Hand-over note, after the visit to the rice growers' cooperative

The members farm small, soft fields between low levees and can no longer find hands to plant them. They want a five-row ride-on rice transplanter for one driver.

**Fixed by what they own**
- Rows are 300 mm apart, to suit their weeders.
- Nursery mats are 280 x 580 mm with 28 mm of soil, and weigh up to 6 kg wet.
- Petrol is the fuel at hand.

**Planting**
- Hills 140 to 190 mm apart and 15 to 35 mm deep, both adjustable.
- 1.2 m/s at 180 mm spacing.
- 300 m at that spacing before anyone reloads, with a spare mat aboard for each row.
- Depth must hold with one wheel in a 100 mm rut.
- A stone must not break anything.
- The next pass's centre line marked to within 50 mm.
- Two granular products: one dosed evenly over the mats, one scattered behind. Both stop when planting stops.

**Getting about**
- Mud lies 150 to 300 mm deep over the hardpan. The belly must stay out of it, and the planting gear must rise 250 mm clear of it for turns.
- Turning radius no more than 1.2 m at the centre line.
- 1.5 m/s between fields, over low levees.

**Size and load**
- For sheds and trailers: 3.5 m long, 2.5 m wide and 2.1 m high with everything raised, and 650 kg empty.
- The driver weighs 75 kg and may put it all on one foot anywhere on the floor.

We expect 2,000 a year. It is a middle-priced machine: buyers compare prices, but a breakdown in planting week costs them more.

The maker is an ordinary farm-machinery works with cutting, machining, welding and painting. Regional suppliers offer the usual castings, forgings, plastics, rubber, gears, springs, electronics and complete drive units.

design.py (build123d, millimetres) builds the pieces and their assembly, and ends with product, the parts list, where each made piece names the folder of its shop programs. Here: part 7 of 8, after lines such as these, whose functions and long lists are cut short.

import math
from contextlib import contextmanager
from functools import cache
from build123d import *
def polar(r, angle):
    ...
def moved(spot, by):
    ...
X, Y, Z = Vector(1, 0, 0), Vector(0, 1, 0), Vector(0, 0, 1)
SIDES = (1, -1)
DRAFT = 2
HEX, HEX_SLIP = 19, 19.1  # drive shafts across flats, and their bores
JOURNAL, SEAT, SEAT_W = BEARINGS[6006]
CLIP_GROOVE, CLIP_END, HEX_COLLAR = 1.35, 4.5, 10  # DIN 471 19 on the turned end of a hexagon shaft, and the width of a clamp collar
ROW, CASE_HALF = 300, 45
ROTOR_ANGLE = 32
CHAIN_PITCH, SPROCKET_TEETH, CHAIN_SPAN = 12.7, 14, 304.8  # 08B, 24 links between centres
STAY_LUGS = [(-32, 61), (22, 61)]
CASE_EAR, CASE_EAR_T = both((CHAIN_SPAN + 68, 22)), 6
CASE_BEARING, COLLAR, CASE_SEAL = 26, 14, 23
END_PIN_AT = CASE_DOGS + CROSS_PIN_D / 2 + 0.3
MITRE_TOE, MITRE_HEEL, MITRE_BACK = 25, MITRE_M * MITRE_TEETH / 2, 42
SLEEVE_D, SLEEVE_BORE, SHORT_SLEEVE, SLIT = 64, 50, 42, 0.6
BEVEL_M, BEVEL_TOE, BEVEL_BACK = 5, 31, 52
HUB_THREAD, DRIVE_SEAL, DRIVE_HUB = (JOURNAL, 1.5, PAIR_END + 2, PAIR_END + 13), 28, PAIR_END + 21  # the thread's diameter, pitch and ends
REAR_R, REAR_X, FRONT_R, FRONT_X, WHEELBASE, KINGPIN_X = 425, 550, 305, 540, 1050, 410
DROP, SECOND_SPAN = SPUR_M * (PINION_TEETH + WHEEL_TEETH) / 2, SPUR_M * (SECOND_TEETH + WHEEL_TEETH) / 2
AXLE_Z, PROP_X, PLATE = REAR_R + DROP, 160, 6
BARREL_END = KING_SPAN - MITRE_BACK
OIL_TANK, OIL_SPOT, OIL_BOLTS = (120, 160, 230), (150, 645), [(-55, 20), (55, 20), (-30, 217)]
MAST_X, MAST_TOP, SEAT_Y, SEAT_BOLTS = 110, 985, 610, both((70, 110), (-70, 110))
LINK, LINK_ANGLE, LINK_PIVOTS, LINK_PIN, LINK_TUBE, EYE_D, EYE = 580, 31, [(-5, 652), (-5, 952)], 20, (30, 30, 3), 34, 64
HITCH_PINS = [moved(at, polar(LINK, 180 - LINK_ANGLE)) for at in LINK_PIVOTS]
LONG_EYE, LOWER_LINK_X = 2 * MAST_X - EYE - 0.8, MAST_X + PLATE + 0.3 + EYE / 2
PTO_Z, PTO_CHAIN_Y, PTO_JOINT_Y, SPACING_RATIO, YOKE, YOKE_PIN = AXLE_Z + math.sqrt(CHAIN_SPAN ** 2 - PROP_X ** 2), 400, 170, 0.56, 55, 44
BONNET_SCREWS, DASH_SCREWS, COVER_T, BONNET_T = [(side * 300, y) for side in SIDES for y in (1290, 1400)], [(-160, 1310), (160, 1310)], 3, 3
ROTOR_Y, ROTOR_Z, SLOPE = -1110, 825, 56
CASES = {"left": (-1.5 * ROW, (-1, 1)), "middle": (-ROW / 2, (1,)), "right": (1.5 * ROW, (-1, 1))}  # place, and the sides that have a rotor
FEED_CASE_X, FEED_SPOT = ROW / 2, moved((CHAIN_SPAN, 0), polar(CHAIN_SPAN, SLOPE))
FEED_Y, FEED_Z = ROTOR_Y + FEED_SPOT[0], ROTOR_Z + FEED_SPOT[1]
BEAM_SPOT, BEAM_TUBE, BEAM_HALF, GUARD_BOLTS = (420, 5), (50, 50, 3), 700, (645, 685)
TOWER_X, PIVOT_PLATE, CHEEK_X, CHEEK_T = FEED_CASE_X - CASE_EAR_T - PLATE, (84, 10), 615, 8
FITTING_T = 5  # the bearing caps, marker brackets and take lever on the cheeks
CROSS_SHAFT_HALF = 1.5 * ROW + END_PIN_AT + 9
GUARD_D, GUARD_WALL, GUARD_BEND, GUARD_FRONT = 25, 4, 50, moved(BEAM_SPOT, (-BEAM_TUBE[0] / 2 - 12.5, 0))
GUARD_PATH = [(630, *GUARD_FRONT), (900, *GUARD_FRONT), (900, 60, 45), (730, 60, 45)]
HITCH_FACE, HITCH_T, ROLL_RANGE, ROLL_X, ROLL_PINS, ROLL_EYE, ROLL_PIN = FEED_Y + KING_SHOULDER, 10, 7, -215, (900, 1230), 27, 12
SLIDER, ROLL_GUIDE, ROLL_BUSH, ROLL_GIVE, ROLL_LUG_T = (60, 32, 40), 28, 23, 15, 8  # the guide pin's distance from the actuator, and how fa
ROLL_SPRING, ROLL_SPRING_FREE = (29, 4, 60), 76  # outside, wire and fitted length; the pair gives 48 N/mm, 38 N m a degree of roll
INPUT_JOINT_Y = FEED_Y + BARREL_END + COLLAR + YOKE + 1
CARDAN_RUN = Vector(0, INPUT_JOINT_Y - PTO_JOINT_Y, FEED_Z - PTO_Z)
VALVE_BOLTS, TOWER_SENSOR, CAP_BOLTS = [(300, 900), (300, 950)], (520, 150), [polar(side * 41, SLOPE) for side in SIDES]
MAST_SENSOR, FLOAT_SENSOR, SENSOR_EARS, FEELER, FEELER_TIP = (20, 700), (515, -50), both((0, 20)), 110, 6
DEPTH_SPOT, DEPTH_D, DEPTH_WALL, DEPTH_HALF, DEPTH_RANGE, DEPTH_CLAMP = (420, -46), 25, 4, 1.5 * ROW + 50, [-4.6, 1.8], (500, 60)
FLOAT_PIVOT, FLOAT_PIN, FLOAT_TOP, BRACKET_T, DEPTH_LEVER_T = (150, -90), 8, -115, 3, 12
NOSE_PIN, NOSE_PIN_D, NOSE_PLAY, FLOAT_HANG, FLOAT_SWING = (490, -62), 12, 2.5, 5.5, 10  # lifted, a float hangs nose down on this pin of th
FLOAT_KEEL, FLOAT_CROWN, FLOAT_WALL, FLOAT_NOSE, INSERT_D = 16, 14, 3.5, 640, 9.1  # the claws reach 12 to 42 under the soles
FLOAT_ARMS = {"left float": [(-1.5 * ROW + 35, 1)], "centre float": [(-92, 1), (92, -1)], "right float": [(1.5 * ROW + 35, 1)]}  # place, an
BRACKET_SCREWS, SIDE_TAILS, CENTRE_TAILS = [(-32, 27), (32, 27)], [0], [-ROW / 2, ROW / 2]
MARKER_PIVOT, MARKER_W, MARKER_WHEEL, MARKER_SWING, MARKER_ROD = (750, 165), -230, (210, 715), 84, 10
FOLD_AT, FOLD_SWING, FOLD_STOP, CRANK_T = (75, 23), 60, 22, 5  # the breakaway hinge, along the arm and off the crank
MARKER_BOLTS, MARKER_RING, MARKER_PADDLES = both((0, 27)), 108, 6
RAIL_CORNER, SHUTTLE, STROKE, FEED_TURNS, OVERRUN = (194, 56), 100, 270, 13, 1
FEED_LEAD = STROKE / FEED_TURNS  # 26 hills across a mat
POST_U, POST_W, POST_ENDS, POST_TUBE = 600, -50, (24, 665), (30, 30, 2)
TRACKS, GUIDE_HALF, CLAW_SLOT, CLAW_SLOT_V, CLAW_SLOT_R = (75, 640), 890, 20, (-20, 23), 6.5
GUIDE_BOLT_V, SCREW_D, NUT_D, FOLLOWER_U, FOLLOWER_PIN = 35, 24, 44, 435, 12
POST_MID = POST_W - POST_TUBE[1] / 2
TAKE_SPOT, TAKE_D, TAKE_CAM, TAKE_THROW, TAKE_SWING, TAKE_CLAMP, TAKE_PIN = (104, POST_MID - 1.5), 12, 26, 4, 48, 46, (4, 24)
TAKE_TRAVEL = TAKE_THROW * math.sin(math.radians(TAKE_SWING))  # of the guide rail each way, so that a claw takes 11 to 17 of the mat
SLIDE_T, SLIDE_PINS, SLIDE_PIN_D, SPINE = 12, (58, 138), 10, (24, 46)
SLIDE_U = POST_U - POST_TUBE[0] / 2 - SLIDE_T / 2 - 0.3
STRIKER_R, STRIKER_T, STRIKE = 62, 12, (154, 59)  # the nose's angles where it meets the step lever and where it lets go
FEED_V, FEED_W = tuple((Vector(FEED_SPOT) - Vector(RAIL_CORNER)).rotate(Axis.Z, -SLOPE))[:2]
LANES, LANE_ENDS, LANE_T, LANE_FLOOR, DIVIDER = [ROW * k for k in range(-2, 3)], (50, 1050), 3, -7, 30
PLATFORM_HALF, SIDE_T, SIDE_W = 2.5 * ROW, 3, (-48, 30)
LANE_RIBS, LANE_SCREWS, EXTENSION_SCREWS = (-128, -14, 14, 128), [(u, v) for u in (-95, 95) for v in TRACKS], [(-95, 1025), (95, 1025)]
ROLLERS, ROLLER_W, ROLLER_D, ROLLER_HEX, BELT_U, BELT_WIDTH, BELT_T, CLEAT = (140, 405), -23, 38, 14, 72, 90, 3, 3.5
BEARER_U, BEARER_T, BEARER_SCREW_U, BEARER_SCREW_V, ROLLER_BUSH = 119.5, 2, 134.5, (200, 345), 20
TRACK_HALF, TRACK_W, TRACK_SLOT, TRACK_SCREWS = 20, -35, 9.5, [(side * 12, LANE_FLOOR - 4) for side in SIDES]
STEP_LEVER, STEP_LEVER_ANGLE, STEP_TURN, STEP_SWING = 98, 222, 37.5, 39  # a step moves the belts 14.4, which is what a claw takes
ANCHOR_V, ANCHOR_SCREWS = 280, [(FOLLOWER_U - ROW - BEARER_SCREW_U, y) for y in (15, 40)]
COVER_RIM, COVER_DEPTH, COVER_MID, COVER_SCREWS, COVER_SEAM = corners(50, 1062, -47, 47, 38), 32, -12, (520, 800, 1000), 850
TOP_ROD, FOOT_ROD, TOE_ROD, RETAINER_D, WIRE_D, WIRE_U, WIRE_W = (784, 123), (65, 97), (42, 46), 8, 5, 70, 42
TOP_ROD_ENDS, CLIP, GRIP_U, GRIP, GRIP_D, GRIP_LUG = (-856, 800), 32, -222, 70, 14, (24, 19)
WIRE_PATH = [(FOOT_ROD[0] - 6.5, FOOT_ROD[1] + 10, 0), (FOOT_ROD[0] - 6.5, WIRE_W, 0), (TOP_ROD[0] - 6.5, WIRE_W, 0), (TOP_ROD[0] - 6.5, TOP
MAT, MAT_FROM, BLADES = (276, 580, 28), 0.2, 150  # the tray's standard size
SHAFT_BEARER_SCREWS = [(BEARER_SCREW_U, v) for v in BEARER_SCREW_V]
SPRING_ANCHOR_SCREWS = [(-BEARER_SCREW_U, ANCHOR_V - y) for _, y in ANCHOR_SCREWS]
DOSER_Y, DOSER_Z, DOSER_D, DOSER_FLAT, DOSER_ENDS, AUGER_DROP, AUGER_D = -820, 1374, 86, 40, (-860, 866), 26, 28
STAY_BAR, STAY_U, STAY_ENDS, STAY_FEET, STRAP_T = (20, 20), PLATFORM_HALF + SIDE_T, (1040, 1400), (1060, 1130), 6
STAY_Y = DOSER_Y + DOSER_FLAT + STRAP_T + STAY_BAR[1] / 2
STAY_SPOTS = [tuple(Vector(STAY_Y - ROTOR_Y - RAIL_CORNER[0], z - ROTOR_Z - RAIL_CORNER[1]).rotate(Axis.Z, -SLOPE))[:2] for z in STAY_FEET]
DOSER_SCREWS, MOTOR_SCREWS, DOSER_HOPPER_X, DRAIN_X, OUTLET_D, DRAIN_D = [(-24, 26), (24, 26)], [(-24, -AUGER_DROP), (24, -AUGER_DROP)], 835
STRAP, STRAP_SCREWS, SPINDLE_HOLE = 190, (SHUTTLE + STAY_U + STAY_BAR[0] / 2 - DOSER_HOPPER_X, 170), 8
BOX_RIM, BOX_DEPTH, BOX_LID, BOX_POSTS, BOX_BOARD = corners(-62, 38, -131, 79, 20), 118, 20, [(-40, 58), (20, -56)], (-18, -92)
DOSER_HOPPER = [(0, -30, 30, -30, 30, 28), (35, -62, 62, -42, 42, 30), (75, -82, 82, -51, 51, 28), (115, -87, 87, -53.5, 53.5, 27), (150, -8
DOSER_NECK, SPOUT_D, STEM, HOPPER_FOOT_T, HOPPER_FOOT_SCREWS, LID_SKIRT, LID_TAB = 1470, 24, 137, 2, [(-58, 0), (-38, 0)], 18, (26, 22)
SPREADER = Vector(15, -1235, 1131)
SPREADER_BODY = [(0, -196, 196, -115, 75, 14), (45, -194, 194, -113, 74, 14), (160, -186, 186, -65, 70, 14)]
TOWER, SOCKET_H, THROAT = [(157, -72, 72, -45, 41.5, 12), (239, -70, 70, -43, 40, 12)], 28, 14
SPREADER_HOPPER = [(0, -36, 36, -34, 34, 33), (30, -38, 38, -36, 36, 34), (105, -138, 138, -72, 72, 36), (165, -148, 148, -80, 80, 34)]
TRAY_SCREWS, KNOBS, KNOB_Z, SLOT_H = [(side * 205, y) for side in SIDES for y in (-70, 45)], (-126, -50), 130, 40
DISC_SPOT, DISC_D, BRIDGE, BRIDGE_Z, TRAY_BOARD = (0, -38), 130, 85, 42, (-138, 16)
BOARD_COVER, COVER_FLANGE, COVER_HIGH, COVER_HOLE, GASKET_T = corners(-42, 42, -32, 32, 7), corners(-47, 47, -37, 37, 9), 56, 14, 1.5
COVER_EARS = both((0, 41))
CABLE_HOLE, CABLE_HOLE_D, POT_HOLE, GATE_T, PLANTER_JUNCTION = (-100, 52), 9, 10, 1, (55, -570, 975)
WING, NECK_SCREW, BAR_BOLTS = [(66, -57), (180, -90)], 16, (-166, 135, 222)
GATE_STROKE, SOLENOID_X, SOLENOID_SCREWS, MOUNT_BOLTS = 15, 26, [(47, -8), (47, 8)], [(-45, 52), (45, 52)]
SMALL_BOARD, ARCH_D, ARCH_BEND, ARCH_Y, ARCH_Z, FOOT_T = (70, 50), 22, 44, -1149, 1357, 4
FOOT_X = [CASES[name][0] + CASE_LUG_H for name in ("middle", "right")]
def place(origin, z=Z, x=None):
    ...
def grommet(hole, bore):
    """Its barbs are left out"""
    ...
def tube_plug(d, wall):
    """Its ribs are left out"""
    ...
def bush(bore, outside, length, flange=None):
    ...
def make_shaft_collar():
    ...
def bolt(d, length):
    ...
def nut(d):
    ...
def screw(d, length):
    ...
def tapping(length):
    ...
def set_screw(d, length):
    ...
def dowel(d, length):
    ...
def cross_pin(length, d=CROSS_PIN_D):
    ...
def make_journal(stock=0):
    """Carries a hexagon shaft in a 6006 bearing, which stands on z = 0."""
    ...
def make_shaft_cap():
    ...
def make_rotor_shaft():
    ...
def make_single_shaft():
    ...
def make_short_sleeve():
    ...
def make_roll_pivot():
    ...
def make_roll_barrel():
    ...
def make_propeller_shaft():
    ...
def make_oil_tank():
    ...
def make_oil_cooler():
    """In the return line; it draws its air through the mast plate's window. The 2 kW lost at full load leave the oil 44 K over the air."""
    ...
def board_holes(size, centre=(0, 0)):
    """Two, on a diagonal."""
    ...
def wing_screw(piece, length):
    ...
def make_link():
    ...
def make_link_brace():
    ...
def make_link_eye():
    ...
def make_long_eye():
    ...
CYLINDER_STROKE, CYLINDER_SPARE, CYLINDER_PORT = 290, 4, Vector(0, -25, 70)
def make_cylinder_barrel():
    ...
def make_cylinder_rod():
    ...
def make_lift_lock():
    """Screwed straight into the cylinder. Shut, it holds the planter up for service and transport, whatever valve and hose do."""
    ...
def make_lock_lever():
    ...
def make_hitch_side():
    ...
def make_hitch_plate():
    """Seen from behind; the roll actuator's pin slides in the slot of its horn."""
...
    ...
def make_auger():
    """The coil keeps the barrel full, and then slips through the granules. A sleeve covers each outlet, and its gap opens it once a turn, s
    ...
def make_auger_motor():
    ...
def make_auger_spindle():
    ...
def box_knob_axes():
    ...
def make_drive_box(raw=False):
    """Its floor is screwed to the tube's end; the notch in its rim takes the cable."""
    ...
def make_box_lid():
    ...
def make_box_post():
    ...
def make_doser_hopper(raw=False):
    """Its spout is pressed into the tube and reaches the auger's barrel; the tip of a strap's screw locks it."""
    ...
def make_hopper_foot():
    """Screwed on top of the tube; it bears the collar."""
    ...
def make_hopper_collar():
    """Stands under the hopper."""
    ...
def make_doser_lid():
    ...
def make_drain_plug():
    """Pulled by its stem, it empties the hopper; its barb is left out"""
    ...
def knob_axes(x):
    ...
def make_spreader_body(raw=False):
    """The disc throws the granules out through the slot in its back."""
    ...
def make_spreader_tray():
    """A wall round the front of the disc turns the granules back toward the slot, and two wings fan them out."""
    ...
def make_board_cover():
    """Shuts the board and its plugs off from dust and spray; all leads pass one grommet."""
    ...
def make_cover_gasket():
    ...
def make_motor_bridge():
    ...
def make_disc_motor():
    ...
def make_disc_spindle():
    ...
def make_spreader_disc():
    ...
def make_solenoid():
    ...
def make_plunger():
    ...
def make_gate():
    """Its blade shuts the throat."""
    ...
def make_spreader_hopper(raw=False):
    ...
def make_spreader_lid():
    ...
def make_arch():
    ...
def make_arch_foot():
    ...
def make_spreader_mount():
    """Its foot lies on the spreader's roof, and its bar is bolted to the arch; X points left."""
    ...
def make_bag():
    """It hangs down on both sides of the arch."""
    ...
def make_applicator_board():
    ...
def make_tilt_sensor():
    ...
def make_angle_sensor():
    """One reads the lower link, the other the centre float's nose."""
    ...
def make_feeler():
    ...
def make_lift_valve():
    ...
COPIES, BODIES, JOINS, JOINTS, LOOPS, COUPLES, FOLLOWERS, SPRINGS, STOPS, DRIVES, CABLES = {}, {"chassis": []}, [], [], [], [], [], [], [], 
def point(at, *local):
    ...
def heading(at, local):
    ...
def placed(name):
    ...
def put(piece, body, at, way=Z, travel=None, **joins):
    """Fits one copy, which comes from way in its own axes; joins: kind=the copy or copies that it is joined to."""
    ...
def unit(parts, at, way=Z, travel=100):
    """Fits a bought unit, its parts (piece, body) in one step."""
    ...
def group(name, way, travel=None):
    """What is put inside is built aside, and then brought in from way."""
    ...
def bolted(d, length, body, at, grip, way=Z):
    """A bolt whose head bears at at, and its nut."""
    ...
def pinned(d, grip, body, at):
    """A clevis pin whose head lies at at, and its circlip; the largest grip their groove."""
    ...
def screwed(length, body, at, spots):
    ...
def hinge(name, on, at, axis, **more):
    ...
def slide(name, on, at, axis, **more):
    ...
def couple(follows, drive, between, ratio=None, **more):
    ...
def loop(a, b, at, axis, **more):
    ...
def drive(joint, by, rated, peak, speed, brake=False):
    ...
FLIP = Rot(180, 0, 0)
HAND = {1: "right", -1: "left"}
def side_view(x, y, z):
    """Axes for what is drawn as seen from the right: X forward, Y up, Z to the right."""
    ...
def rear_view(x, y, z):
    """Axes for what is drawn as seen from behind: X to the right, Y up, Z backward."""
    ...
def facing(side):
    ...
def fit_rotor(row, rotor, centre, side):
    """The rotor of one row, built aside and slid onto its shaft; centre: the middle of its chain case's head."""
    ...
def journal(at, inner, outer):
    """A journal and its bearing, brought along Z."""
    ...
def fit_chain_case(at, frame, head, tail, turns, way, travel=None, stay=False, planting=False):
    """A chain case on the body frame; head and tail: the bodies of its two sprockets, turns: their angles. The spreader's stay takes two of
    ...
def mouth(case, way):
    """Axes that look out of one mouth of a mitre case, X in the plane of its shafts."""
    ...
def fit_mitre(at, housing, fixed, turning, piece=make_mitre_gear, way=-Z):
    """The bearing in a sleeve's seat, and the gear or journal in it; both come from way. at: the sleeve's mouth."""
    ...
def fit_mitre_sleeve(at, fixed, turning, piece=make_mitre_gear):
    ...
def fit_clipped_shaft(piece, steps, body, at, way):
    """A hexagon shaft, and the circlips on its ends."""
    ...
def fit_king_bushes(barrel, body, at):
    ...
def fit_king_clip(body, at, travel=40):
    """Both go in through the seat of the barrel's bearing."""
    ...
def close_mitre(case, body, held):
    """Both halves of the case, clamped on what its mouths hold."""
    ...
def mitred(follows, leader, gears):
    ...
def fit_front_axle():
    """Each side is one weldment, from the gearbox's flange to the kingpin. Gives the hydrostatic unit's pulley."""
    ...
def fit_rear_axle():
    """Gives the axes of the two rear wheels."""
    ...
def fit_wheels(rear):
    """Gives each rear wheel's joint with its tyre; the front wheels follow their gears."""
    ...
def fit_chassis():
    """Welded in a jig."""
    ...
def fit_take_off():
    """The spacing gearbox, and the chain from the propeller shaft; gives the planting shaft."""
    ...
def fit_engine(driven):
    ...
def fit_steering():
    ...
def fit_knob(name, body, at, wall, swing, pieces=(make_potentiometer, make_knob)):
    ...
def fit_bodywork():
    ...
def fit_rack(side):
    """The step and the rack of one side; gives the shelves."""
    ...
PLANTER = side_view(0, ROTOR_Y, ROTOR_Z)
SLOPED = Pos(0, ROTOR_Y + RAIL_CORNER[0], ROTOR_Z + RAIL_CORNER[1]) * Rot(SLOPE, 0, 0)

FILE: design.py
def fit_links():
    """The parallel links, and the cylinder across their diagonal."""
    def link(x, k):
        (y0, z0), (y1, z1) = LINK_PIVOTS[k], HITCH_PINS[k]
        return place((x, (y0 + y1) / 2, (z0 + z1) / 2), (0, y1 - y0, z1 - z0), X)

    (y0, z0), (y1, z1), x = LINK_PIVOTS[0], HITCH_PINS[1], 0.3 + EYE / 2 - MAST_X
    at = place((x, y0, z0), (0, y1 - y0, z1 - z0), X)
    with group("cylinder", heading(at, Z), 200):
        parts = unit([(make_cylinder_barrel, "cylinder"), (make_cylinder_rod, "cylinder rod")], at)
        cock = unit([(make_lift_lock, "cylinder"), (make_lock_lever, "lift lock")], at * place(CYLINDER_PORT, -Y, X), Z, 30)
    hinge("lift lock", "cylinder", point(placed(cock[0]), 0, 0, 28), -X, range=[0, 90], holds_by=cock)
    with group("lower links", -Y, 100):
        bars = [put(make_link, "lower links", link(side * LOWER_LINK_X, 0), X) for side in SIDES]
        put(make_link_brace, "lower links", link(LINK_TUBE[0] / 2 - LOWER_LINK_X, 0) * place((0, 0, 90), X, Y), X, weld=bars)
        for side, bar in zip(SIDES, bars):
            for end in (LINK_PIVOTS[0], HITCH_PINS[0]):
                put(make_link_eye, "lower links", side_view(side * LOWER_LINK_X - EYE / 2, *end), Z * side, weld=bar)
    with group("top link", Z, 100):
        bar = put(make_link, "lift", link(0, 1))
        for end in (LINK_PIVOTS[1], HITCH_PINS[1]):
            put(make_long_eye, "lift", side_view(MAST_X - 0.3 - LONG_EYE, *end), weld=bar)
    link_pins(LINK_PIVOTS, "chassis")
    hinge("lift", "chassis", Vector(0, *LINK_PIVOTS[1]), -X, range=[-2 * LINK_ANGLE, 0])
    hinge("hitch", "lift", Vector(0, *HITCH_PINS[1]), X)
    hinge("lower links", "chassis", Vector(LOWER_LINK_X, *LINK_PIVOTS[0]), X)
    hinge("cylinder", "chassis", at.position, X)
    slide("cylinder rod", "cylinder", point(at, 0, 0, 400), heading(at, Z), range=[CYLINDER_SPARE - CYLINDER_STROKE, CYLINDER_SPARE])
    loop("lower links", "hitch", Vector(LOWER_LINK_X, *HITCH_PINS[0]), X)
    loop("cylinder rod", "hitch", Vector(x, y1, z1), X)
    drive("lift", parts, 3000, 3600, 25, brake=True)  # 16 kN on an arm of 0.19 m at least; its valve holds it
    above = (Vector(MAST_SENSOR) - Vector(LINK_PIVOTS[0])).dot(Vector(polar(1, 90 - LINK_ANGLE))) - LINK_TUBE[1] / 2
    fit_feeler("lift feeler", "chassis", side_view(MAST_X + PLATE, *MAST_SENSOR), 180 - LINK_ANGLE, above, bars[0], [-3, 55])


def fit_feeler(name, body, at, along, above, target, swing):
    """An angle sensor on a plate; its arm lies on target, whose face runs at the angle along, so far under the sensor's axis."""
    angle = along + math.degrees(math.asin((above - FEELER_TIP - 0.02) / FEELER))
    _, feeler = unit([(make_angle_sensor, body), (make_feeler, name, Rot(0, 0, angle))], at, Z, 35)
    for spot in SENSOR_EARS:
        put(bolt(6, 12), body, at * Pos(*spot, -PLATE) * FLIP)
    hinge(name, body, point(at, 0, 0, 12), heading(at, Z), range=swing)
    FOLLOWERS.append({"joint": name, "between": [feeler, target], "toward": 1})


def link_pins(spots, body):
    for at, half in zip(spots, (LOWER_LINK_X + EYE / 2 + 0.2, MAST_X + PLATE + 0.2)):
        pinned(LINK_PIN, 2 * half, body, side_view(half, *at))


def fit_cardan(stub):
    front, rear = Vector(0, PTO_JOINT_Y, PTO_Z), Vector(0, INPUT_JOINT_Y, FEED_Z)
    up = X.cross(CARDAN_RUN).normalized()
    parts = [(make_yoke, "planting", place(front, Y, X)), (make_cross, "front cross", place(front, CARDAN_RUN, X)), (make_cardan_tube, "cardan tube", place(front, CARDAN_RUN, up)),
             (make_cardan_bar, "cardan bar", place(rear, -CARDAN_RUN, up)), (make_cross, "rear cross", place(rear, CARDAN_RUN, X)), (make_yoke, "planter input", place(rear, -Y, X))]
    unit(parts, Pos(), [Y * -30, CARDAN_RUN.normalized() * 300])
    end_pin(place(front + Y * YOKE_PIN, Y, -X), "planting", stub)
    hinge("front cross", "planting", front, X)
    hinge("cardan tube", "front cross", front, up)
    slide("cardan bar", "cardan tube", front + CARDAN_RUN / 2, CARDAN_RUN.normalized(), range=[-60, 60], comes_out=True)
    hinge("rear cross", "cardan bar", rear, up)
    for side in SIDES:
        loop("rear cross", "planter input", rear + X * side * 22, X)


def fit_planter_frame():
    """Welded, with the depth shaft and its arms in place; gives the roll pivot and the two cheeks' sleeves."""
    across = lambda x: PLANTER * Pos(0, 0, x)
    beam = put(make_beam, "planter", across(-BEAM_HALF) * Pos(BEAM_SPOT))
    for x in (side * x for side in SIDES for x in GUARD_BOLTS):
        put(make_beam_strut, "planter", place(point(PLANTER, *moved(BEAM_SPOT, (-BEAM_TUBE[0] / 2, 0)), x), Y), weld=beam)
    towers = [put(make_tower_plate, "planter", across(side * (TOWER_X + PLATE / 2) - PLATE / 2), Z * side, 600, weld=beam) for side in SIDES]
    pivot = put(make_pivot_plate, "planter", rear_view(0, FEED_Y + sum(PIVOT_PLATE), FEED_Z), -Z, 40, weld=towers)
    pin = put(make_roll_pivot, "planter", place((0, FEED_Y, FEED_Z), Y, X), weld=pivot)
    put(make_roll_ear, "planter", rear_view(ROLL_X, HITCH_FACE - ROLL_EYE - 0.4, ROLL_PINS[0]), -X, weld=towers[1])
    for x, _ in list(CASES.values())[1::-1] + [CASES["right"]]:
        put(make_lug_plate, "planter", across(x - CASE_EAR_T - PLATE), Z * math.copysign(1, x), 600, weld=beam)
    sleeves = []
    for side in SIDES:
        cheek = put(make_cheek_plate, "planter", across(side * (CHEEK_X + CHEEK_T / 2) - CHEEK_T / 2), Z * side, 100, weld=beam)
        post_ = put(make_platform_post, "planter", SLOPED * place((side * POST_U, POST_ENDS[0], POST_W - POST_TUBE[1] / 2), Y, X), -Y, weld=cheek)
        for v in TRACKS:
            put(make_post_strut, "planter", SLOPED * Pos(side * POST_U, v, POST_W - POST_TUBE[1]), weld=post_)
        mouth_at = place((side * (CHEEK_X + CHEEK_T + SHORT_SLEEVE), FEED_Y, FEED_Z), -X * side, Y)
        sleeves.append((mouth_at, put(make_short_sleeve, "planter", mouth_at, -Z, weld=cheek)))
        put(make_marker_bracket, "planter", marker_base(side) * (Pos() if side > 0 else Pos(0, 0, FITTING_T) * Rot(0, 180, 0)), X, weld=cheek)
    for (x, _), *_ in FLOAT_ARMS.values():
        put(make_float_hanger, "planter", across(x - PLATE / 2), X, weld=beam)
    arms = [put(make_depth_arm, "depth", across(x - PLATE / 2), -Y, 60) for spots in FLOAT_ARMS.values() for x, _ in spots]
    lever = put(make_depth_lever, "depth", across(-TOWER_X), X)
    shaft = put(make_depth_shaft, "depth", across(-DEPTH_HALF) * Pos(DEPTH_SPOT), weld=[*arms, lever])
    for side in SIDES:
        put(tube_plug(DEPTH_D, DEPTH_WALL), "depth", across(side * DEPTH_HALF) * Pos(DEPTH_SPOT) * facing(side), press=shaft)
    put(bolt(10, 35), "depth", across(DEPTH_LEVER_T - TOWER_X) * Pos(DEPTH_CLAMP))
    wing = put(nut(10), "depth", across(-TOWER_X - PLATE) * Pos(DEPTH_CLAMP) * FLIP)
    # A bolt clamps the lever in its slot
    hinge("depth", "planter", point(PLANTER, *DEPTH_SPOT, 0), -X, range=DEPTH_RANGE, holds_by=[wing, towers[1]])
    return pin, sleeves


def fit_take_shaft():
    """It turns in the platform's posts, and its eccentrics keep it between them."""
    at, (d, length) = lambda u: SLOPED * side_view(u, *TAKE_SPOT), TAKE_PIN
    cams = [put(make_take_eccentric, "take lever", at(side * SLIDE_U - SLIDE_T / 2), Y) for side in SIDES]
    with group("take shaft", X, 1300):
        shaft = put(make_take_shaft, "take lever", at(-CHEEK_X))
        put(make_take_lever, "take lever", at(CHEEK_X + CHEEK_T), weld=shaft)
    for cam in cams:
        put(cross_pin(length, d), "take lever", placed(cam) * place((0, -TAKE_THROW - length / 2, SLIDE_T / 2), Y), press=[cam, shaft])


def fit_guide_rail():
    """The take lever's eccentrics shift it along the slope, and the mats follow its lip."""
    at, out = lambda u, *spot: SLOPED * side_view(u, *spot), heading(SLOPED, Z)
    for side in SIDES:
        put(make_rail_slide, "guide rail", at(side * SLIDE_U - SLIDE_T / 2, 0, 0), [X * -side * 25, out * -25, heading(SLOPED, Y) * 100, out * 200])
        for v in SLIDE_PINS:
            pinned(SLIDE_PIN_D, POST_TUBE[0] + SLIDE_T + 0.6, "planter", at(side * (SLIDE_U - SLIDE_T / 2 - 0.3), v, POST_MID) * facing(-side))
    put(make_guide_rail, "guide rail", at(0, 0, 0), [heading(SLOPED, Y) * 60, out * 300])
    for side in SIDES:
        put(bolt(6, 40), "guide rail", SLOPED * Pos(side * SLIDE_U, GUIDE_BOLT_V, POST_W - POST_TUBE[1]) * FLIP, [out * -50, Z * -65, X * side * 400])
    wing = put(wing_screw("Long wing screw", 16), "take lever", PLANTER * Pos(*TAKE_ARC[1], CHEEK_X) * FLIP)
    hinge("take lever", "planter", at(POST_U, *TAKE_SPOT).position, X, range=[-TAKE_SWING, TAKE_SWING], holds_by=[wing, "Cheek plate-1"])
    slide("guide rail", "planter", at(SLIDE_U, SLIDE_PINS[0], POST_MID).position, heading(SLOPED, Y), range=[-TAKE_TRAVEL - 0.05, TAKE_TRAVEL + 0.05])
    loop("guide rail", "take lever", point(at(SLIDE_U, *TAKE_SPOT), 0, -TAKE_THROW, 0), X, type="slot", along=out)


def marker_base(side):
    return SLOPED * Pos(side * MARKER_PIVOT[0], MARKER_PIVOT[1], MARKER_W)


def fit_planting_units():
    """The three planting cases with their rotors, and the feed's chain case, on the cross shaft."""
    row, covers, across = 0, {}, lambda x: PLANTER * Pos(0, 0, x)
    feed = across(FEED_CASE_X) * Pos(CHAIN_SPAN, 0) * Rot(0, 0, SLOPE)
    with group("planting units", -Y, 500):
        for name, (x, sides) in CASES.items():
            rotor, at = f"{name} rotors", across(x)
            if name == "right":
                put(make_shaft_guard, "planter", across(-ROW / 2 + CASE_HALF) * Pos(CHAIN_SPAN, 0))
                sprockets, chain = fit_chain_case(feed, "planter", "cross shaft", "feed shaft", (-SLOPE, -SLOPE), X, 60)
                couple("cross shaft", "feed shaft", sprockets, belt=chain)
            if name != "left":
                put(make_shaft_guard, "planter", across(x - ROW + CASE_HALF) * Pos(CHAIN_SPAN, 0))
            with group(f"{name} unit", X, 60):
                sprockets, chain = fit_chain_case(at, "planter", rotor, "cross shaft", (ROTOR_ANGLE, 0), X, 100, stay=name != "left", planting=True)
                covers[name] = f"Chain case-{len(COPIES['Chain case']) - (x < 0)}"  # its outer half
                put(make_rotor_shaft if len(sides) > 1 else make_single_shaft, rotor, at * Rot(0, 0, ROTOR_ANGLE))
                if len(sides) == 1:
                    end_pin(at * Rot(0, 0, ROTOR_ANGLE) * Pos(0, 0, -END_PIN_AT), rotor, "Single shaft-1")
                for side in sides:
                    fit_rotor(row := row + 1, rotor, at, side)
            hinge(rotor, "planter", at.position, -X)
            couple(rotor, "cross shaft", sprockets, belt=chain)
        shaft = put(make_cross_shaft, "cross shaft", across(-CROSS_SHAFT_HALF) * Pos(CHAIN_SPAN, 0))
        for side in SIDES:
            end_pin(across(side * (CROSS_SHAFT_HALF - 9)) * Pos(CHAIN_SPAN, 0), "cross shaft", shaft)
            put(make_shaft_cap, "planter", across(side * (1.5 * ROW + CASE_HALF)) * Pos(CHAIN_SPAN, 0) * facing(side), press=covers[HAND[side]])
    hinge("cross shaft", "planter", point(PLANTER, CHAIN_SPAN, 0, 1.5 * ROW), -X)
    for x, _ in CASES.values():
        for spot in CASE_EAR:
            bolted(8, 30, "planter", across(x - CASE_EAR_T - PLATE) * Pos(spot) * FLIP, 2 * CASE_EAR_T + PLATE)
    for spot in CASE_EAR:
        bolted(8, 30, "planter", feed * Pos(*spot, CASE_EAR_T), 2 * CASE_EAR_T + PLATE)


def end_pin(at, body, shaft):
    put(cross_pin(32), body, at * place((0, 16, 0), -Y), -Z, press=shaft)


def fit_feed_case(pin):
    """With the input shaft, whose circlip lies against the gear's toe."""
    case = Pos(0, FEED_Y, FEED_Z)
    pinion = fit_mitre(mouth(case, Y), pin, "planter", "planter input")
    fit_clipped_shaft(make_input_shaft, INPUT_SHAFT, "planter input", mouth(case, Y) * Pos(0, 0, MITRE_TOE), Z)
    with group("feed case sleeves", -Y, 120):
        right, gear = fit_mitre_sleeve(mouth(case, X), "planter", "feed shaft")
    left, _ = fit_mitre_sleeve(mouth(case, -X), "planter", "feed shaft", make_journal)
    close_mitre(case, "planter", [pin, right, left])
    hinge("planter input", "planter", case.position + Y * (MITRE_BACK + SEAT_W / 2), Y)
    hinge("feed shaft", "planter", case.position - X * (MITRE_BACK + SEAT_W / 2), -X)
    mitred("feed shaft", "planter input", [gear, pinion])


def fit_feed_shaft(sleeves):
    """The upper shaft with its strikers, and the feed screw; both end in the upper sprocket."""
    at = side_view(0, FEED_Y, FEED_Z)
    spots, start = [at * Pos(0, 0, side * STROKE / 2 - FOLLOWER_U - STRIKER_T / 2) for side in SIDES], -CHEEK_X - CHEEK_T - SHORT_SLEEVE
    for spot in spots:
        put(make_striker, "feed shaft", spot, Y)
    with group("upper shaft", -X, 830):
        shaft = put(make_upper_shaft, "feed shaft", at * Pos(0, 0, start))
        put(make_shaft_collar, "feed shaft", at * Pos(0, 0, start + SEAT_W + COLLAR + 0.1), -Z, 50, clamp=shaft)
    for spot in spots:
        put(set_screw(6, 10), "feed shaft", spot * place(STRIKER_SCREW * (HEX / 2 + 10) + Z * STRIKER_T / 2, STRIKER_SCREW))
    screw_, nut_ = unit([(make_feed_screw, "feed shaft"), (make_follower_nut, "shuttle", Pos(0, 0, FOLLOWER_X) * Rot(0, 0, SLOPE))], at, Z, 550)
    for mouth_at, housing in sleeves:
        with group(f"end bearing in {housing}", heading(mouth_at, -Z), 60):
            _, ring = journal(mouth_at * Pos(0, 0, SEAT_W) * FLIP, "feed shaft", "planter")
        JOINS.append([ring, housing, "press"])
        side = -round(heading(mouth_at, Z).X)
        cap = side_view(mouth_at.position.X + (side - 1) * FITTING_T / 2, FEED_Y, FEED_Z)
        put(make_bearing_cap, "planter", cap, Z * side)
        for spot in CAP_BOLTS:
            bolted(6, 65, "planter", cap * Pos(*spot, FITTING_T * (side > 0)) * facing(side), FITTING_T + SHORT_SLEEVE + CHEEK_T)
    couple("shuttle", "feed shaft", [nut_, screw_], -FEED_LEAD / 360, unit=True)


def fit_floats():
    """Each is pinned to its depth arms at the rear, and guided by the frame at the front."""
    hung = Pos(point(PLANTER, *FLOAT_PIVOT, 0)) * Rot(-FLOAT_HANG, 0, 0) * Pos(0, 0, FLOAT_TOP - FLOAT_PIVOT[1])
    for name, arms in FLOAT_ARMS.items():
        centre = 0 if len(arms) > 1 else arms[0][0] - 35
        with group(name, -Z, 130):
            hull = put(make_centre_float if len(arms) > 1 else make_side_float, name, hung * Pos(centre, -FLOAT_PIVOT[0], -FLOAT_CROWN))
            for piece, x, y, way in float_mounts(arms):
                at = hung * place((x, y, 0), Z, Y * way)
                for spot in BRACKET_SCREWS:
                    put(make_rivet_nut, name, at * Pos(spot), press=hull)  # it is upset under the wall, which is not drawn
                bracket = put(piece, name, at)
                for spot in BRACKET_SCREWS:
                    put(bolt(6, 12), name, at * Pos(*spot, BRACKET_T))
        for x, way in arms:
            pinned(FLOAT_PIN, PLATE + BRACKET_T + 0.4, "depth", place(point(PLANTER, *FLOAT_PIVOT, x + way * PLATE / 2), X * way))
        washer = place(point(PLANTER, *NOSE_PIN, arms[0][0] - PLATE / 2 - BRACKET_T - 0.4), -X)
        put(make_guide_washer, "planter", washer)
        pin = pinned(NOSE_PIN_D, PLATE + BRACKET_T + 3.4, "planter", place(point(PLANTER, *NOSE_PIN, arms[0][0] + PLATE / 2), X))
        hinge(name, "depth", point(PLANTER, *FLOAT_PIVOT, arms[0][0]), X, range=[-2, FLOAT_SWING - 1.5])
        FOLLOWERS.append({"joint": name, "between": [bracket, pin], "toward": -1})
        if len(arms) > 1:
            sensor = PLANTER * Pos(*FLOAT_SENSOR, TOWER_X) * FLIP
            fit_feeler("float feeler", "planter", sensor, FLOAT_HANG, (hung.inverse() * sensor).position.Z, hull, [-55, 15])


def fit_marker(side):
    name, base = f"{HAND[side]} marker", marker_base(side) * Pos(0, 0, FITTING_T)
    parts = unit([(make_marker_motor, "planter"), (make_marker_spindle, name)], base, X * side, 150)
    for spot in MARKER_BOLTS:
        put(bolt(6, 12), "planter", base * Pos(*spot, -FITTING_T) * FLIP)
    plane, fold = base * Pos(0, 0, -17 - FOLD_AT[1]) * Rot(0, 90 - 90 * side, 0), f"{name} arm"
    along = lambda length: plane * place((MARKER_WHEEL[0], MARKER_WHEEL[1] + length, 0), Y, X)
    flat = base * place((-MARKER_ROD / 2, 0, -17), -X, Y)
    with group(name, heading(base, -Z), 60):
        crank = put(make_marker_crank, name, base * Pos(0, 0, -17))
        ear = put(make_marker_ear, name, flat * Pos(0, 0, PLATE), Y, weld=crank)
        with group(fold, heading(flat, -Z), 40):
            leaf = put(make_marker_leaf, fold, flat)
            arm = put(make_marker_arm, fold, plane, X * side, 20, weld=leaf)
            stop = put(dowel(6, 12), fold, flat * Pos(moved(FOLD_AT, (-FOLD_STOP, 0))), press=leaf)
            put(make_collar, fold, along(-24.3), travel=80, clamp=arm)
            put(make_marker_wheel, f"{name} wheel", along(-15))
            put(make_collar, fold, along(15.3), travel=40, clamp=arm)
        washer = put(make_disc_spring, name, flat * Pos(FOLD_AT) * FLIP)
        bolted(10, 30, name, flat * Pos(*FOLD_AT, PLATE + CRANK_T), PLATE + CRANK_T + 1.7)
    put(nut(8), name, base * Pos(0, 0, -17) * FLIP, travel=20)
    hinge(name, "planter", base.position, heading(base, -Z) * side, range=[0, MARKER_SWING])
    # A clod or the levee folds the lowered arm back and up, and it is pushed out again by hand.
    hinge(fold, name, point(flat, *FOLD_AT, PLATE / 2), heading(base, X), range=[0, FOLD_SWING], after={name: MARKER_SWING}, holds_by=[washer, leaf])
    STOPS.extend({"joint": fold, "at": end, "between": [stop, ear]} for end in (0, FOLD_SWING))
    hinge(f"{name} wheel", fold, along(0).position, heading(along(0), Z))
    drive(name, parts, 12, 25, 42, brake=True)

def fit_hitch():
    """On the roll pivot, with the input shaft's outer bearing and the roll actuator."""
    at, guide = place((0, FEED_Y, FEED_Z), Y, X), Pos(ROLL_X + ROLL_GUIDE, HITCH_FACE + HITCH_T + SLIDER[1] / 2 + 0.3, ROLL_PINS[1])
    seat_at = SLIDER[2] / 2 + ROLL_SPRING[2]
    with group("hitch", Y, 140):
        web = put(make_hitch_plate, "hitch", rear_view(0, HITCH_FACE + HITCH_T, 0))
        boss_ = put(make_roll_barrel, "hitch", at, weld=web)
        for side in SIDES:
            put(make_hitch_side, "hitch", side_view(side * (MAST_X + PLATE / 2) - PLATE / 2, 0, 0), X, weld=web)
            put(make_roll_lug, "hitch", guide * Pos(0, 0, side * (seat_at + ROLL_LUG_T / 2) - ROLL_LUG_T / 2), Y, weld=web)
        fit_king_bushes(boss_, "hitch", at)
        with group("roll slider", Y, 60):
            slider = put(make_roll_slider, "roll slider", guide)
            put(bush(LINK_PIN, ROLL_BUSH, SLIDER[2]), "roll slider", guide * Pos(0, 0, -SLIDER[2] / 2), press=slider)
        for side in SIDES:
            spring = put(make_roll_spring, "hitch", guide * facing(side) * Pos(0, 0, SLIDER[2] / 2), Y * side)
            SPRINGS.append({"copy": spring, "from": ["hitch", point(guide, 0, 0, side * seat_at)], "to": ["roll slider", placed(spring).position]})
        pinned(LINK_PIN, 2 * (seat_at + ROLL_LUG_T) + 0.2, "hitch", guide * Pos(0, 0, seat_at + ROLL_LUG_T))
    fit_king_clip("planter", at)
    with group("input bearing", Y, 70):
        _, ring = journal(at * Pos(0, 0, BARREL_END) * FLIP, "planter input", "hitch")
    JOINS.append([ring, boss_, "press"])
    low = place((ROLL_X, HITCH_FACE - ROLL_EYE / 2 - 0.2, ROLL_PINS[0]), Z, Y)
    parts = unit([(make_roll_actuator, "roll actuator"), (make_roll_rod, "roll rod")], low, Y, 120)
    pinned(ROLL_PIN, ROLL_EYE + PLATE + 0.4, "planter", place((ROLL_X, HITCH_FACE, ROLL_PINS[0]), Y))
    pin = pinned(ROLL_PIN, ROLL_EYE + HITCH_T + SLIDER[1] + 0.7, "roll slider", guide * place((-ROLL_GUIDE, SLIDER[1] / 2, 0), Y))
    slide("roll slider", "hitch", guide.position, Z, range=[-ROLL_GIVE, ROLL_GIVE])
    STOPS.extend({"joint": "roll slider", "at": side * ROLL_GIVE, "between": [pin, web]} for side in SIDES)
    JOINTS.append({"name": "levelling", "type": "hinge", "on": "hitch", "moves": "planter", "at": point(at, 0, 0, 130), "axis": Y, "range": [-ROLL_RANGE, ROLL_RANGE]})
    hinge("roll actuator", "planter", low.position, Y)
    slide("roll rod", "roll actuator", point(low, 0, 0, 240), Z, range=[-30, 30])
    loop("roll rod", "roll slider", point(low, 0, 0, ROLL_PINS[1] - ROLL_PINS[0]), Y)
    drive("levelling", parts, 255, 380, 2, brake=True)


def fit_guards():
    for side, piece in zip(SIDES, (make_right_guard, make_left_guard)):
        bow = put(piece, "planter", Pos(0, ROTOR_Y, ROTOR_Z), X * side)
        x, y, z = GUARD_PATH[-1]
        put(tube_plug(GUARD_D, GUARD_WALL), "planter", place(point(PLANTER, y, z, side * x), -X * side), press=bow)
        for x in GUARD_BOLTS:
            bolted(8, 90, "planter", place(point(PLANTER, *moved(GUARD_FRONT, (-GUARD_D / 2, 0)), side * x), -Y), GUARD_D + BEAM_TUBE[0])


PLATFORM = SLOPED * Pos(SHUTTLE, 0, 0)


def across_platform(u, v=0, w=0):
    """Axes for what is drawn as seen from the right: X up the slope, Y out of it, Z to the right."""
    return PLATFORM * side_view(u, v, w)


def fit_mat_belts():
    """Both shafts, with their rollers, the belts and the stepping lever; gives the lever."""
    spots, bodies = [lane + side * BELT_U - BELT_WIDTH / 2 for lane in LANES for side in SIDES[::-1]], ("idle rollers", "mat feed")
    with group("mat belts", heading(PLATFORM, -Z), 150):
        for v, body in zip(ROLLERS, bodies):
            shaft = put(make_roller_shaft, body, across_platform(-PLATFORM_HALF - SIDE_T, v, ROLLER_W), Y)
        for u in spots:
            if u > -FOLLOWER_U > u - ROW / 2 and "Step lever" not in COPIES:
                at = across_platform(-FOLLOWER_U, ROLLERS[1], ROLLER_W)
                hub, ring = unit([(make_clutch_hub, "mat feed"), (make_clutch_ring, "step lever")], at, Z, 1250)
                lever = put(make_step_lever, "step lever", at, travel=1250, press=ring)
                JOINS.append([hub, shaft, "press"])
            rollers = [put(make_roller, body, across_platform(u, v, ROLLER_W), travel=PLATFORM_HALF - u + 20) for v, body in zip(ROLLERS, bodies)]
            belt = put(make_mat_belt, "shuttle", across_platform(u, 0, ROLLER_W), travel=PLATFORM_HALF - u + 20)
            if (lane := u + BELT_WIDTH / 2 - BELT_U) in LANES:
                for v, body in zip(ROLLERS, bodies):
                    put(make_lane_bush, body, across_platform(lane + BEARER_U, v, ROLLER_W), travel=PLATFORM_HALF - u)
                put(make_shaft_bearer, "shuttle", PLATFORM * place((lane + BEARER_U, 0, LANE_FLOOR), -Z, Y), Y, PLATFORM_HALF - u)
    for lane in LANES:
        screwed(9.5, "shuttle", PLATFORM * Pos(lane, 0, LANE_FLOOR + LANE_T), SHAFT_BEARER_SCREWS)
    put(make_spring_anchor, "shuttle", PLATFORM * Pos(-FOLLOWER_U, ANCHOR_V, LANE_FLOOR) * FLIP)
    screwed(9.5, "shuttle", PLATFORM * Pos(-ROW, 0, LANE_FLOOR + LANE_T), SPRING_ANCHOR_SCREWS)
    hook = across_platform(-FOLLOWER_U, ANCHOR_V, ROLLER_W) * place((0, 0, 0), STEP_SPRING_RUN, Z)
    spring = put(make_step_spring, "shuttle", hook * Pos(0, 0, 1.3), [heading(PLATFORM, -X) * 10, heading(PLATFORM, -Z) * 100])
    SPRINGS.append({"copy": spring, "from": ["shuttle", hook.position], "to": ["step lever", point(hook, 0, 0, STEP_SPRING_RUN.length)]})
    FOLLOWERS.append({"joint": "step lever", "between": [lever, "Striker-1", "Striker-2"], "toward": -1})
    for v, body in zip(ROLLERS, bodies):
        hinge(body, "shuttle", across_platform(PLATFORM_HALF, v, ROLLER_W).position, X)
    hinge("step lever", "shuttle", at.position, X, range=[0, STEP_SWING])
    couple("idle rollers", "mat feed", rollers, belt=belt)
    return lever


def fit_platform():
    out = heading(PLATFORM, Z)
    fit_guide_rail()
    under_post = lambda side, v: SLOPED * Pos(side * POST_U, v, POST_W - POST_TUBE[1]) * FLIP
    with group("platform", out, 400):
        tracks = [put(make_track, "shuttle", across_platform(0, v), X) for v in TRACKS]
        for v in TRACKS:
            put(make_slot_nut, "shuttle", PLATFORM * Pos(FOLLOWER_U, v, TRACK_W + 3), X, 350)
            for side in SIDES:
                at = SLOPED * side_view(side * POST_U, v, 0)
                with group(f"{HAND[side]} shoe at {v}", X * side, 300):
                    put(make_shoe, "planter", at)
                    put(nut(6), "planter", at * place((0, POST_W + 3.8, 0), Y, Z), travel=40)
        lanes = [put(make_lane, "shuttle", PLATFORM * Pos(u, 0, 0)) for u in LANES]
        for u in LANES:
            put(make_extension, "shuttle", PLATFORM * Pos(u, 0, 0), -Z)
            screwed(9.5, "shuttle", PLATFORM * Pos(u, 0, LANE_FLOOR + LANE_T), LANE_SCREWS)
            screwed(13, "shuttle", PLATFORM * Pos(u, 0, LANE_FLOOR + LANE_T), EXTENSION_SCREWS)
        lever = fit_mat_belts()
        STOPS.extend({"joint": "step lever", "at": end, "between": [lever, lanes[1]]} for end in (0, STEP_SWING))
        with group("follower bar", -out, 100):
            bar = put(make_follower_bar, "shuttle", PLATFORM * Pos(FOLLOWER_U, 0, TRACK_W - 8))
            put(make_follower_pin, "shuttle", PLATFORM * Pos(FOLLOWER_U, FEED_V, TRACK_W - 8) * FLIP, weld=bar)
        for v in TRACKS:
            put(bolt(6, 20), "shuttle", PLATFORM * Pos(FOLLOWER_U, v, TRACK_W - 8) * FLIP)
        for side in SIDES:
            for v, body in zip(ROLLERS, ("idle rollers", "mat feed")):
                put(make_roller_bush, body, across_platform(side * PLATFORM_HALF, v, ROLLER_W) * facing(side))
            fit_platform_side(side)
    for side in SIDES:
        for v in TRACKS:
            put(bolt(6, 45), "planter", under_post(side, v), [out * -55, Z * -85, X * side * 400] if v < TAKE_SPOT[0] else Z)
    slide("shuttle", "planter", point(PLATFORM, 0, TRACKS[0], TRACK_W), X, range=[side * (STROKE / 2 + OVERRUN) - SHUTTLE for side in SIDES[::-1]])
    for u, lane in zip(LANES, lanes):
        for k in range(2):
            put(make_seedling_mat, "shuttle", PLATFORM * Pos(u, MAT_FROM + k * MAT[1], 0), rests=lane)  # the lower one stands on the guide rail's lip
    fit_retainer()


def fit_platform_side(side):
    outside = lambda by, v, w: across_platform(side * (PLATFORM_HALF + by), v, w) * facing(side)
    with group(f"{HAND[side]} side plate", X * side, 30):
        put(make_side_plate, "shuttle", across_platform(side * (PLATFORM_HALF + SIDE_T / 2) - SIDE_T / 2))
        put(make_doser_stay, "shuttle", Pos(SHUTTLE + side * (STAY_U + STAY_BAR[0] / 2), STAY_Y, STAY_ENDS[0]), X * side)
        for spot in STAY_SPOTS:
            bolted(6, 30, "shuttle", outside(0, *spot) * FLIP, SIDE_T + STAY_BAR[0])
    for v in TRACKS:
        for spot in TRACK_SCREWS:
            put(tapping(16), "shuttle", outside(SIDE_T, *moved((v, 0), spot)))
    at = outside(SIDE_T, 0, COVER_MID)
    cover = put(make_side_cover, "shuttle", at)
    for v in COVER_SCREWS:
        put(tapping(16), "shuttle", outside(0, v, COVER_MID) * FLIP)
    lean = math.tan(math.radians(DRAFT))
    put(make_reflector, "shuttle", at * place((920, side * (COVER_RIM[1][1] + COVER_RIM[1][2] - 12 * lean), 12), (0, side, lean), X), glue=cover)


def fit_retainer():
    with group("retainer", heading(PLATFORM, Z), 200):
        top = put(make_top_rod, "shuttle", across_platform(TOP_ROD_ENDS[0], *TOP_ROD))
        foot = put(make_foot_rod, "shuttle", across_platform(-PLATFORM_HALF - 2, *FOOT_ROD), Y)
        toe = put(make_toe_rod, "shuttle", across_platform(20 - PLATFORM_HALF, WIRE_PATH[0][0] - WIRE_D, TOE_ROD[1] + 12), Y)
        for u in (lane + side * WIRE_U for lane in LANES for side in SIDES):
            put(make_retainer_wire, "shuttle", across_platform(u), -Y, 120, weld=[top, foot, toe])  # projection-welded
    for side in SIDES:
        at = across_platform(side * (PLATFORM_HALF + SIDE_T), *TOP_ROD) * (Pos() if side > 0 else Rot(0, 180, 0))
        put(make_rod_clip, "shuttle", at, travel=120, press=top)
        put(tapping(13), "shuttle", at * Pos(*clip_screw((0, 0)), -SIDE_T) * FLIP)
    for u in (GRIP_U, TOP_ROD_ENDS[0]):
        put(make_rod_grip, "shuttle", across_platform(u + GRIP / 2, *TOP_ROD), Y, snap=top)


def fit_board(piece, body, at, size):
    put(piece, body, at)
    screwed(9.5, body, at * Pos(0, 0, 1.6), board_holes(size))


def fit_doser():
    axis = lambda x: side_view(x, DOSER_Y, DOSER_Z)
    box, inside = axis(DOSER_ENDS[1]), axis(DOSER_ENDS[1] + COVER_T)
    with group("tube applicator", -Y, 250):
        tube_ = put(make_doser_tube, "shuttle", axis(0))
        with group("drive box", X, 1780):
            fit_knob("dose knob", "shuttle", box * box_knob_axes(), put(make_drive_box, "shuttle", box), 135)
            parts = unit([(make_auger_motor, "shuttle"), (make_auger_spindle, "auger")], inside * Pos(0, -AUGER_DROP), Z, 150)
            for spot in MOTOR_SCREWS:
                put(screw(3, 8), "shuttle", box * Pos(spot) * FLIP)
            fit_board(make_applicator_board, "shuttle", box * Pos(*BOX_BOARD, 15), SMALL_BOARD)
            for spot in BOX_POSTS:
                put(make_box_post, "shuttle", inside * Pos(spot))
                put(screw(4, 10), "shuttle", box * Pos(spot) * FLIP)
            put(make_auger, "auger", axis(0) * Pos(0, -AUGER_DROP), -Z, 40, press=parts[1])
        screwed(16, "shuttle", inside, DOSER_SCREWS)
        put(make_box_lid, "shuttle", box * Pos(0, 0, BOX_DEPTH))
        for spot in BOX_POSTS:
            put(screw(4, 10), "shuttle", box * Pos(*spot, BOX_DEPTH + BOX_LID))
        put(make_doser_cap, "shuttle", axis(DOSER_ENDS[0] - 3), -Z)
        for spot in DOSER_SCREWS:
            put(tapping(16), "shuttle", axis(DOSER_ENDS[0] - 3) * Pos(spot) * FLIP)
        straps = [Pos(SHUTTLE + side * (STAY_U + STAY_BAR[0] / 2), DOSER_Y + DOSER_FLAT, DOSER_Z) * place((0, 0, 0), Y, -X * side) for side in SIDES]
        put(make_drain_plug, "shuttle", Pos(DRAIN_X, DOSER_Y, DOSER_Z - DOSER_D / 2), -Z, press=tube_)
        foot = Pos(DOSER_HOPPER_X, DOSER_Y, DOSER_Z + DOSER_D / 2 + HOPPER_FOOT_T)
        put(make_hopper_foot, "shuttle", foot * Pos(0, 0, -HOPPER_FOOT_T))
        screwed(9.5, "shuttle", foot, HOPPER_FOOT_SCREWS)
        put(make_hopper_collar, "shuttle", foot)
        hopper = put(make_doser_hopper, "shuttle", Pos(DOSER_HOPPER_X, DOSER_Y, DOSER_NECK), press=tube_)
        for at, first in zip(straps, (38, 13)):
            put(make_doser_strap, "shuttle", at)
            for x, length in zip(STRAP_SCREWS, (first, 13)):
                put(tapping(length), "shuttle", at * Pos(x, 0, STRAP_T))
        put(make_doser_lid, "shuttle", Pos(DOSER_HOPPER_X, DOSER_Y, DOSER_NECK + DOSER_HOPPER[-1][0]), press=hopper)
    for at in straps:
        for z in (-12, 12):
            put(bolt(6, 25), "shuttle", at * Pos(0, z, STRAP_T + STAY_BAR[1]))
    hinge("auger", "shuttle", point(inside, 0, -AUGER_DROP, 8), X)
    drive("auger", parts, 1, 3, 360)


def fit_spreader():
    at = Pos(SPREADER)
    roof, ceiling, top = SPREADER_BODY[-1][0], at * Pos(0, 0, TOWER[-1][0] - COVER_T), at * Pos(0, 0, TOWER[-1][0])
    with group("spreader", [X * 5, Z * 30, Y * -400]):
        body = put(make_spreader_body, "planter", at)
        put(grommet(CABLE_HOLE_D, 5.2), "planter", at * Pos(*CABLE_HOLE, roof), press=body)
        with group("gate", -Z, 260):
            solenoid = unit([(make_solenoid, "planter"), (make_plunger, "gate")], ceiling)
            put(make_gate, "gate", ceiling * place((10, 0, -0.2), -Z, -Y), Y)
            put(screw(3, 6), "gate", ceiling * place((9, 0, -14), -X))
        for spot in SOLENOID_SCREWS:
            put(screw(3, 6), "planter", top * Pos(spot))
        for name, x in zip(("rate knob", "width knob"), KNOBS):
            fit_knob(name, "planter", at * knob_axes(x), body, 135)
        for spot in MOUNT_BOLTS:
            put(bolt(6, 16), "planter", at * Pos(*spot, roof - COVER_T) * FLIP, travel=180)
        with group("tray", -Z, 150):
            put(make_spreader_tray, "planter", at)
            fit_board(make_applicator_board, "planter", at * Pos(*TRAY_BOARD, 12), SMALL_BOARD)
            put(make_cover_gasket, "planter", at * Pos(TRAY_BOARD))
            rim = at * Pos(*TRAY_BOARD, 0.8 * GASKET_T)
            cover = put(make_board_cover, "planter", rim)
            put(grommet(COVER_HOLE, 9), "planter", rim * Pos(0, 0, COVER_HIGH), press=cover)
            screwed(13, "planter", rim * Pos(0, 0, COVER_T), COVER_EARS)
            bridge = at * Pos(*DISC_SPOT, BRIDGE_Z)
            with group("disc drive", Z, 100):
                put(make_motor_bridge, "planter", bridge)
                motor = unit([(make_disc_motor, "planter"), (make_disc_spindle, "spreader disc")], bridge * Pos(0, 0, 3))
                for x in (-8.5, 8.5):
                    put(screw(3, 6), "planter", bridge * Pos(x, 0, 0) * FLIP)
                put(make_spreader_disc, "spreader disc", at * Pos(*DISC_SPOT, 10), -Z, press=motor[1])
            screwed(16, "planter", bridge * Pos(0, 0, 3), [(side * BRIDGE, 0) for side in SIDES])
        screwed(13, "planter", at * Pos(0, 0, COVER_T), TRAY_SCREWS)
        with group("arch", [Z * 15, Y * 150]):
            arch = put(make_arch, "planter", Pos())
            for x in FOOT_X:
                put(make_arch_foot, "planter", PLANTER * Pos(0, 0, x), Z, 30, weld=arch)
            put(make_spreader_mount, "planter", place((SPREADER.X, ARCH_Y - ARCH_D / 2, SPREADER.Z + roof), Z, -X), Y)
            for x in BAR_BOLTS:
                bolted(6, 35, "planter", place((x, ARCH_Y - ARCH_D / 2 - BRACKET_T, ARCH_Z), -Y), ARCH_D + BRACKET_T)
        for spot in MOUNT_BOLTS:
            put(nut(6), "planter", at * Pos(*spot, roof + BRACKET_T), travel=15)
        hopper = put(make_spreader_hopper, "planter", top)
        put(tapping(9.5), "planter", top * place((0, -38.3, NECK_SCREW), -Y))
        put(make_spreader_lid, "planter", top * Pos(0, 0, SPREADER_HOPPER[-1][0]), press=hopper)
    for x in FOOT_X:
        for spot in STAY_LUGS:
            put(bolt(6, 25), "planter", PLANTER * Pos(*spot, x + FOOT_T), travel=28)
    put(make_bag, "planter", side_view(0, ARCH_Y, ARCH_Z), Y, rests=arch)
    hinge("spreader disc", "planter", point(bridge, 0, 0, 8), Z)
    slide("gate", "planter", point(ceiling, 35, 0, -14), X, range=[0, GATE_STROKE])
    drive("spreader disc", motor, 0.05, 0.2, 18000)
    drive("gate", solenoid, 5, 8, 300)


def fit_tractor():
    """Gives the wheels with their tyres, the seat and the shelves."""
    fit_chassis()
    stub = fit_take_off()
    pulley = fit_front_axle()
    shelves = [shelf for side in SIDES for shelf in fit_rack(side)]
    along = lambda y: place((PROP_X, y, AXLE_Z), Y, X)
    collar = put(make_shaft_collar, "propeller shaft", along(WHEELBASE - SECOND_SPAN - DRIVE_HUB - HEX_COLLAR - 0.1), Y, 60)
    shaft = put(make_propeller_shaft, "propeller shaft", along(BEVEL_TOE), -Z, clamp=collar)
    put(make_shaft_collar, "propeller shaft", along(DRIVE_HUB + 0.1), -Z, 100, clamp=shaft)
    rear = fit_rear_axle()
    fit_steering()
    fit_engine(pulley)
    fit_cardan(stub)
    tank = Pos(-MAST_X - PLATE, *OIL_SPOT)
    put(make_oil_tank, "chassis", tank, [X * -8, Y * -70, Z * 500])
    for spot in OIL_BOLTS:
        put(bolt(8, 20), "chassis", tank * place((PLATE, *spot), X))
    cooler = Pos(MAST_X + PLATE, *OIL_SPOT)
    put(make_oil_cooler, "chassis", cooler, [X * 8, Y * -70, Z * 500])
    for spot in OIL_BOLTS:
        put(bolt(8, 20), "chassis", cooler * place((-PLATE, *spot), -X))
    fit_links()
    tyres = fit_wheels(rear)
    valve = side_view(MAST_X + PLATE, VALVE_BOLTS[0][0], (VALVE_BOLTS[0][1] + VALVE_BOLTS[1][1]) / 2)
    put(make_lift_valve, "chassis", valve)
    for y in (-25, 25):
        put(bolt(6, 12), "chassis", valve * Pos(0, y, -PLATE) * FLIP)
    return tyres, fit_bodywork(), shelves

def fit_planter():
    with group("planter", -Y, 600):
        pin, sleeves = fit_planter_frame()
        fit_feed_case(pin)
        fit_planting_units()
        fit_take_shaft()
        fit_feed_shaft(sleeves)
        put(make_tilt_sensor, "planter", PLANTER * Pos(*TOWER_SENSOR, TOWER_X) * FLIP, travel=30)
        put(bolt(6, 12), "planter", PLANTER * Pos(*TOWER_SENSOR, TOWER_X + PLATE))
        fit_hitch()
        for side in SIDES:
            fit_marker(side)
        fit_guards()
        fit_floats()
        fit_platform()
        fit_doser()
        fit_spreader()
    link_pins(HITCH_PINS, "hitch")
    end_pin(place((0, INPUT_JOINT_Y - YOKE_PIN, FEED_Z), Y, X), "planter input", "Input shaft-1")


def cable(d, finish, **runs):
    """runs: for each body in turn, the points that the cable passes on it."""
    stations = [(body.replace("_", " "), Vector(at)) for body, points in runs.items() for at in points]
    ways = [(stations[min(k + 1, len(stations) - 1)][1] - stations[max(k - 1, 0)][1]).normalized() for k in range(len(stations))]
    CABLES.append({"d": d, "finish": finish, "through": [[body, at, way] for (body, at), way in zip(stations, ways)]})
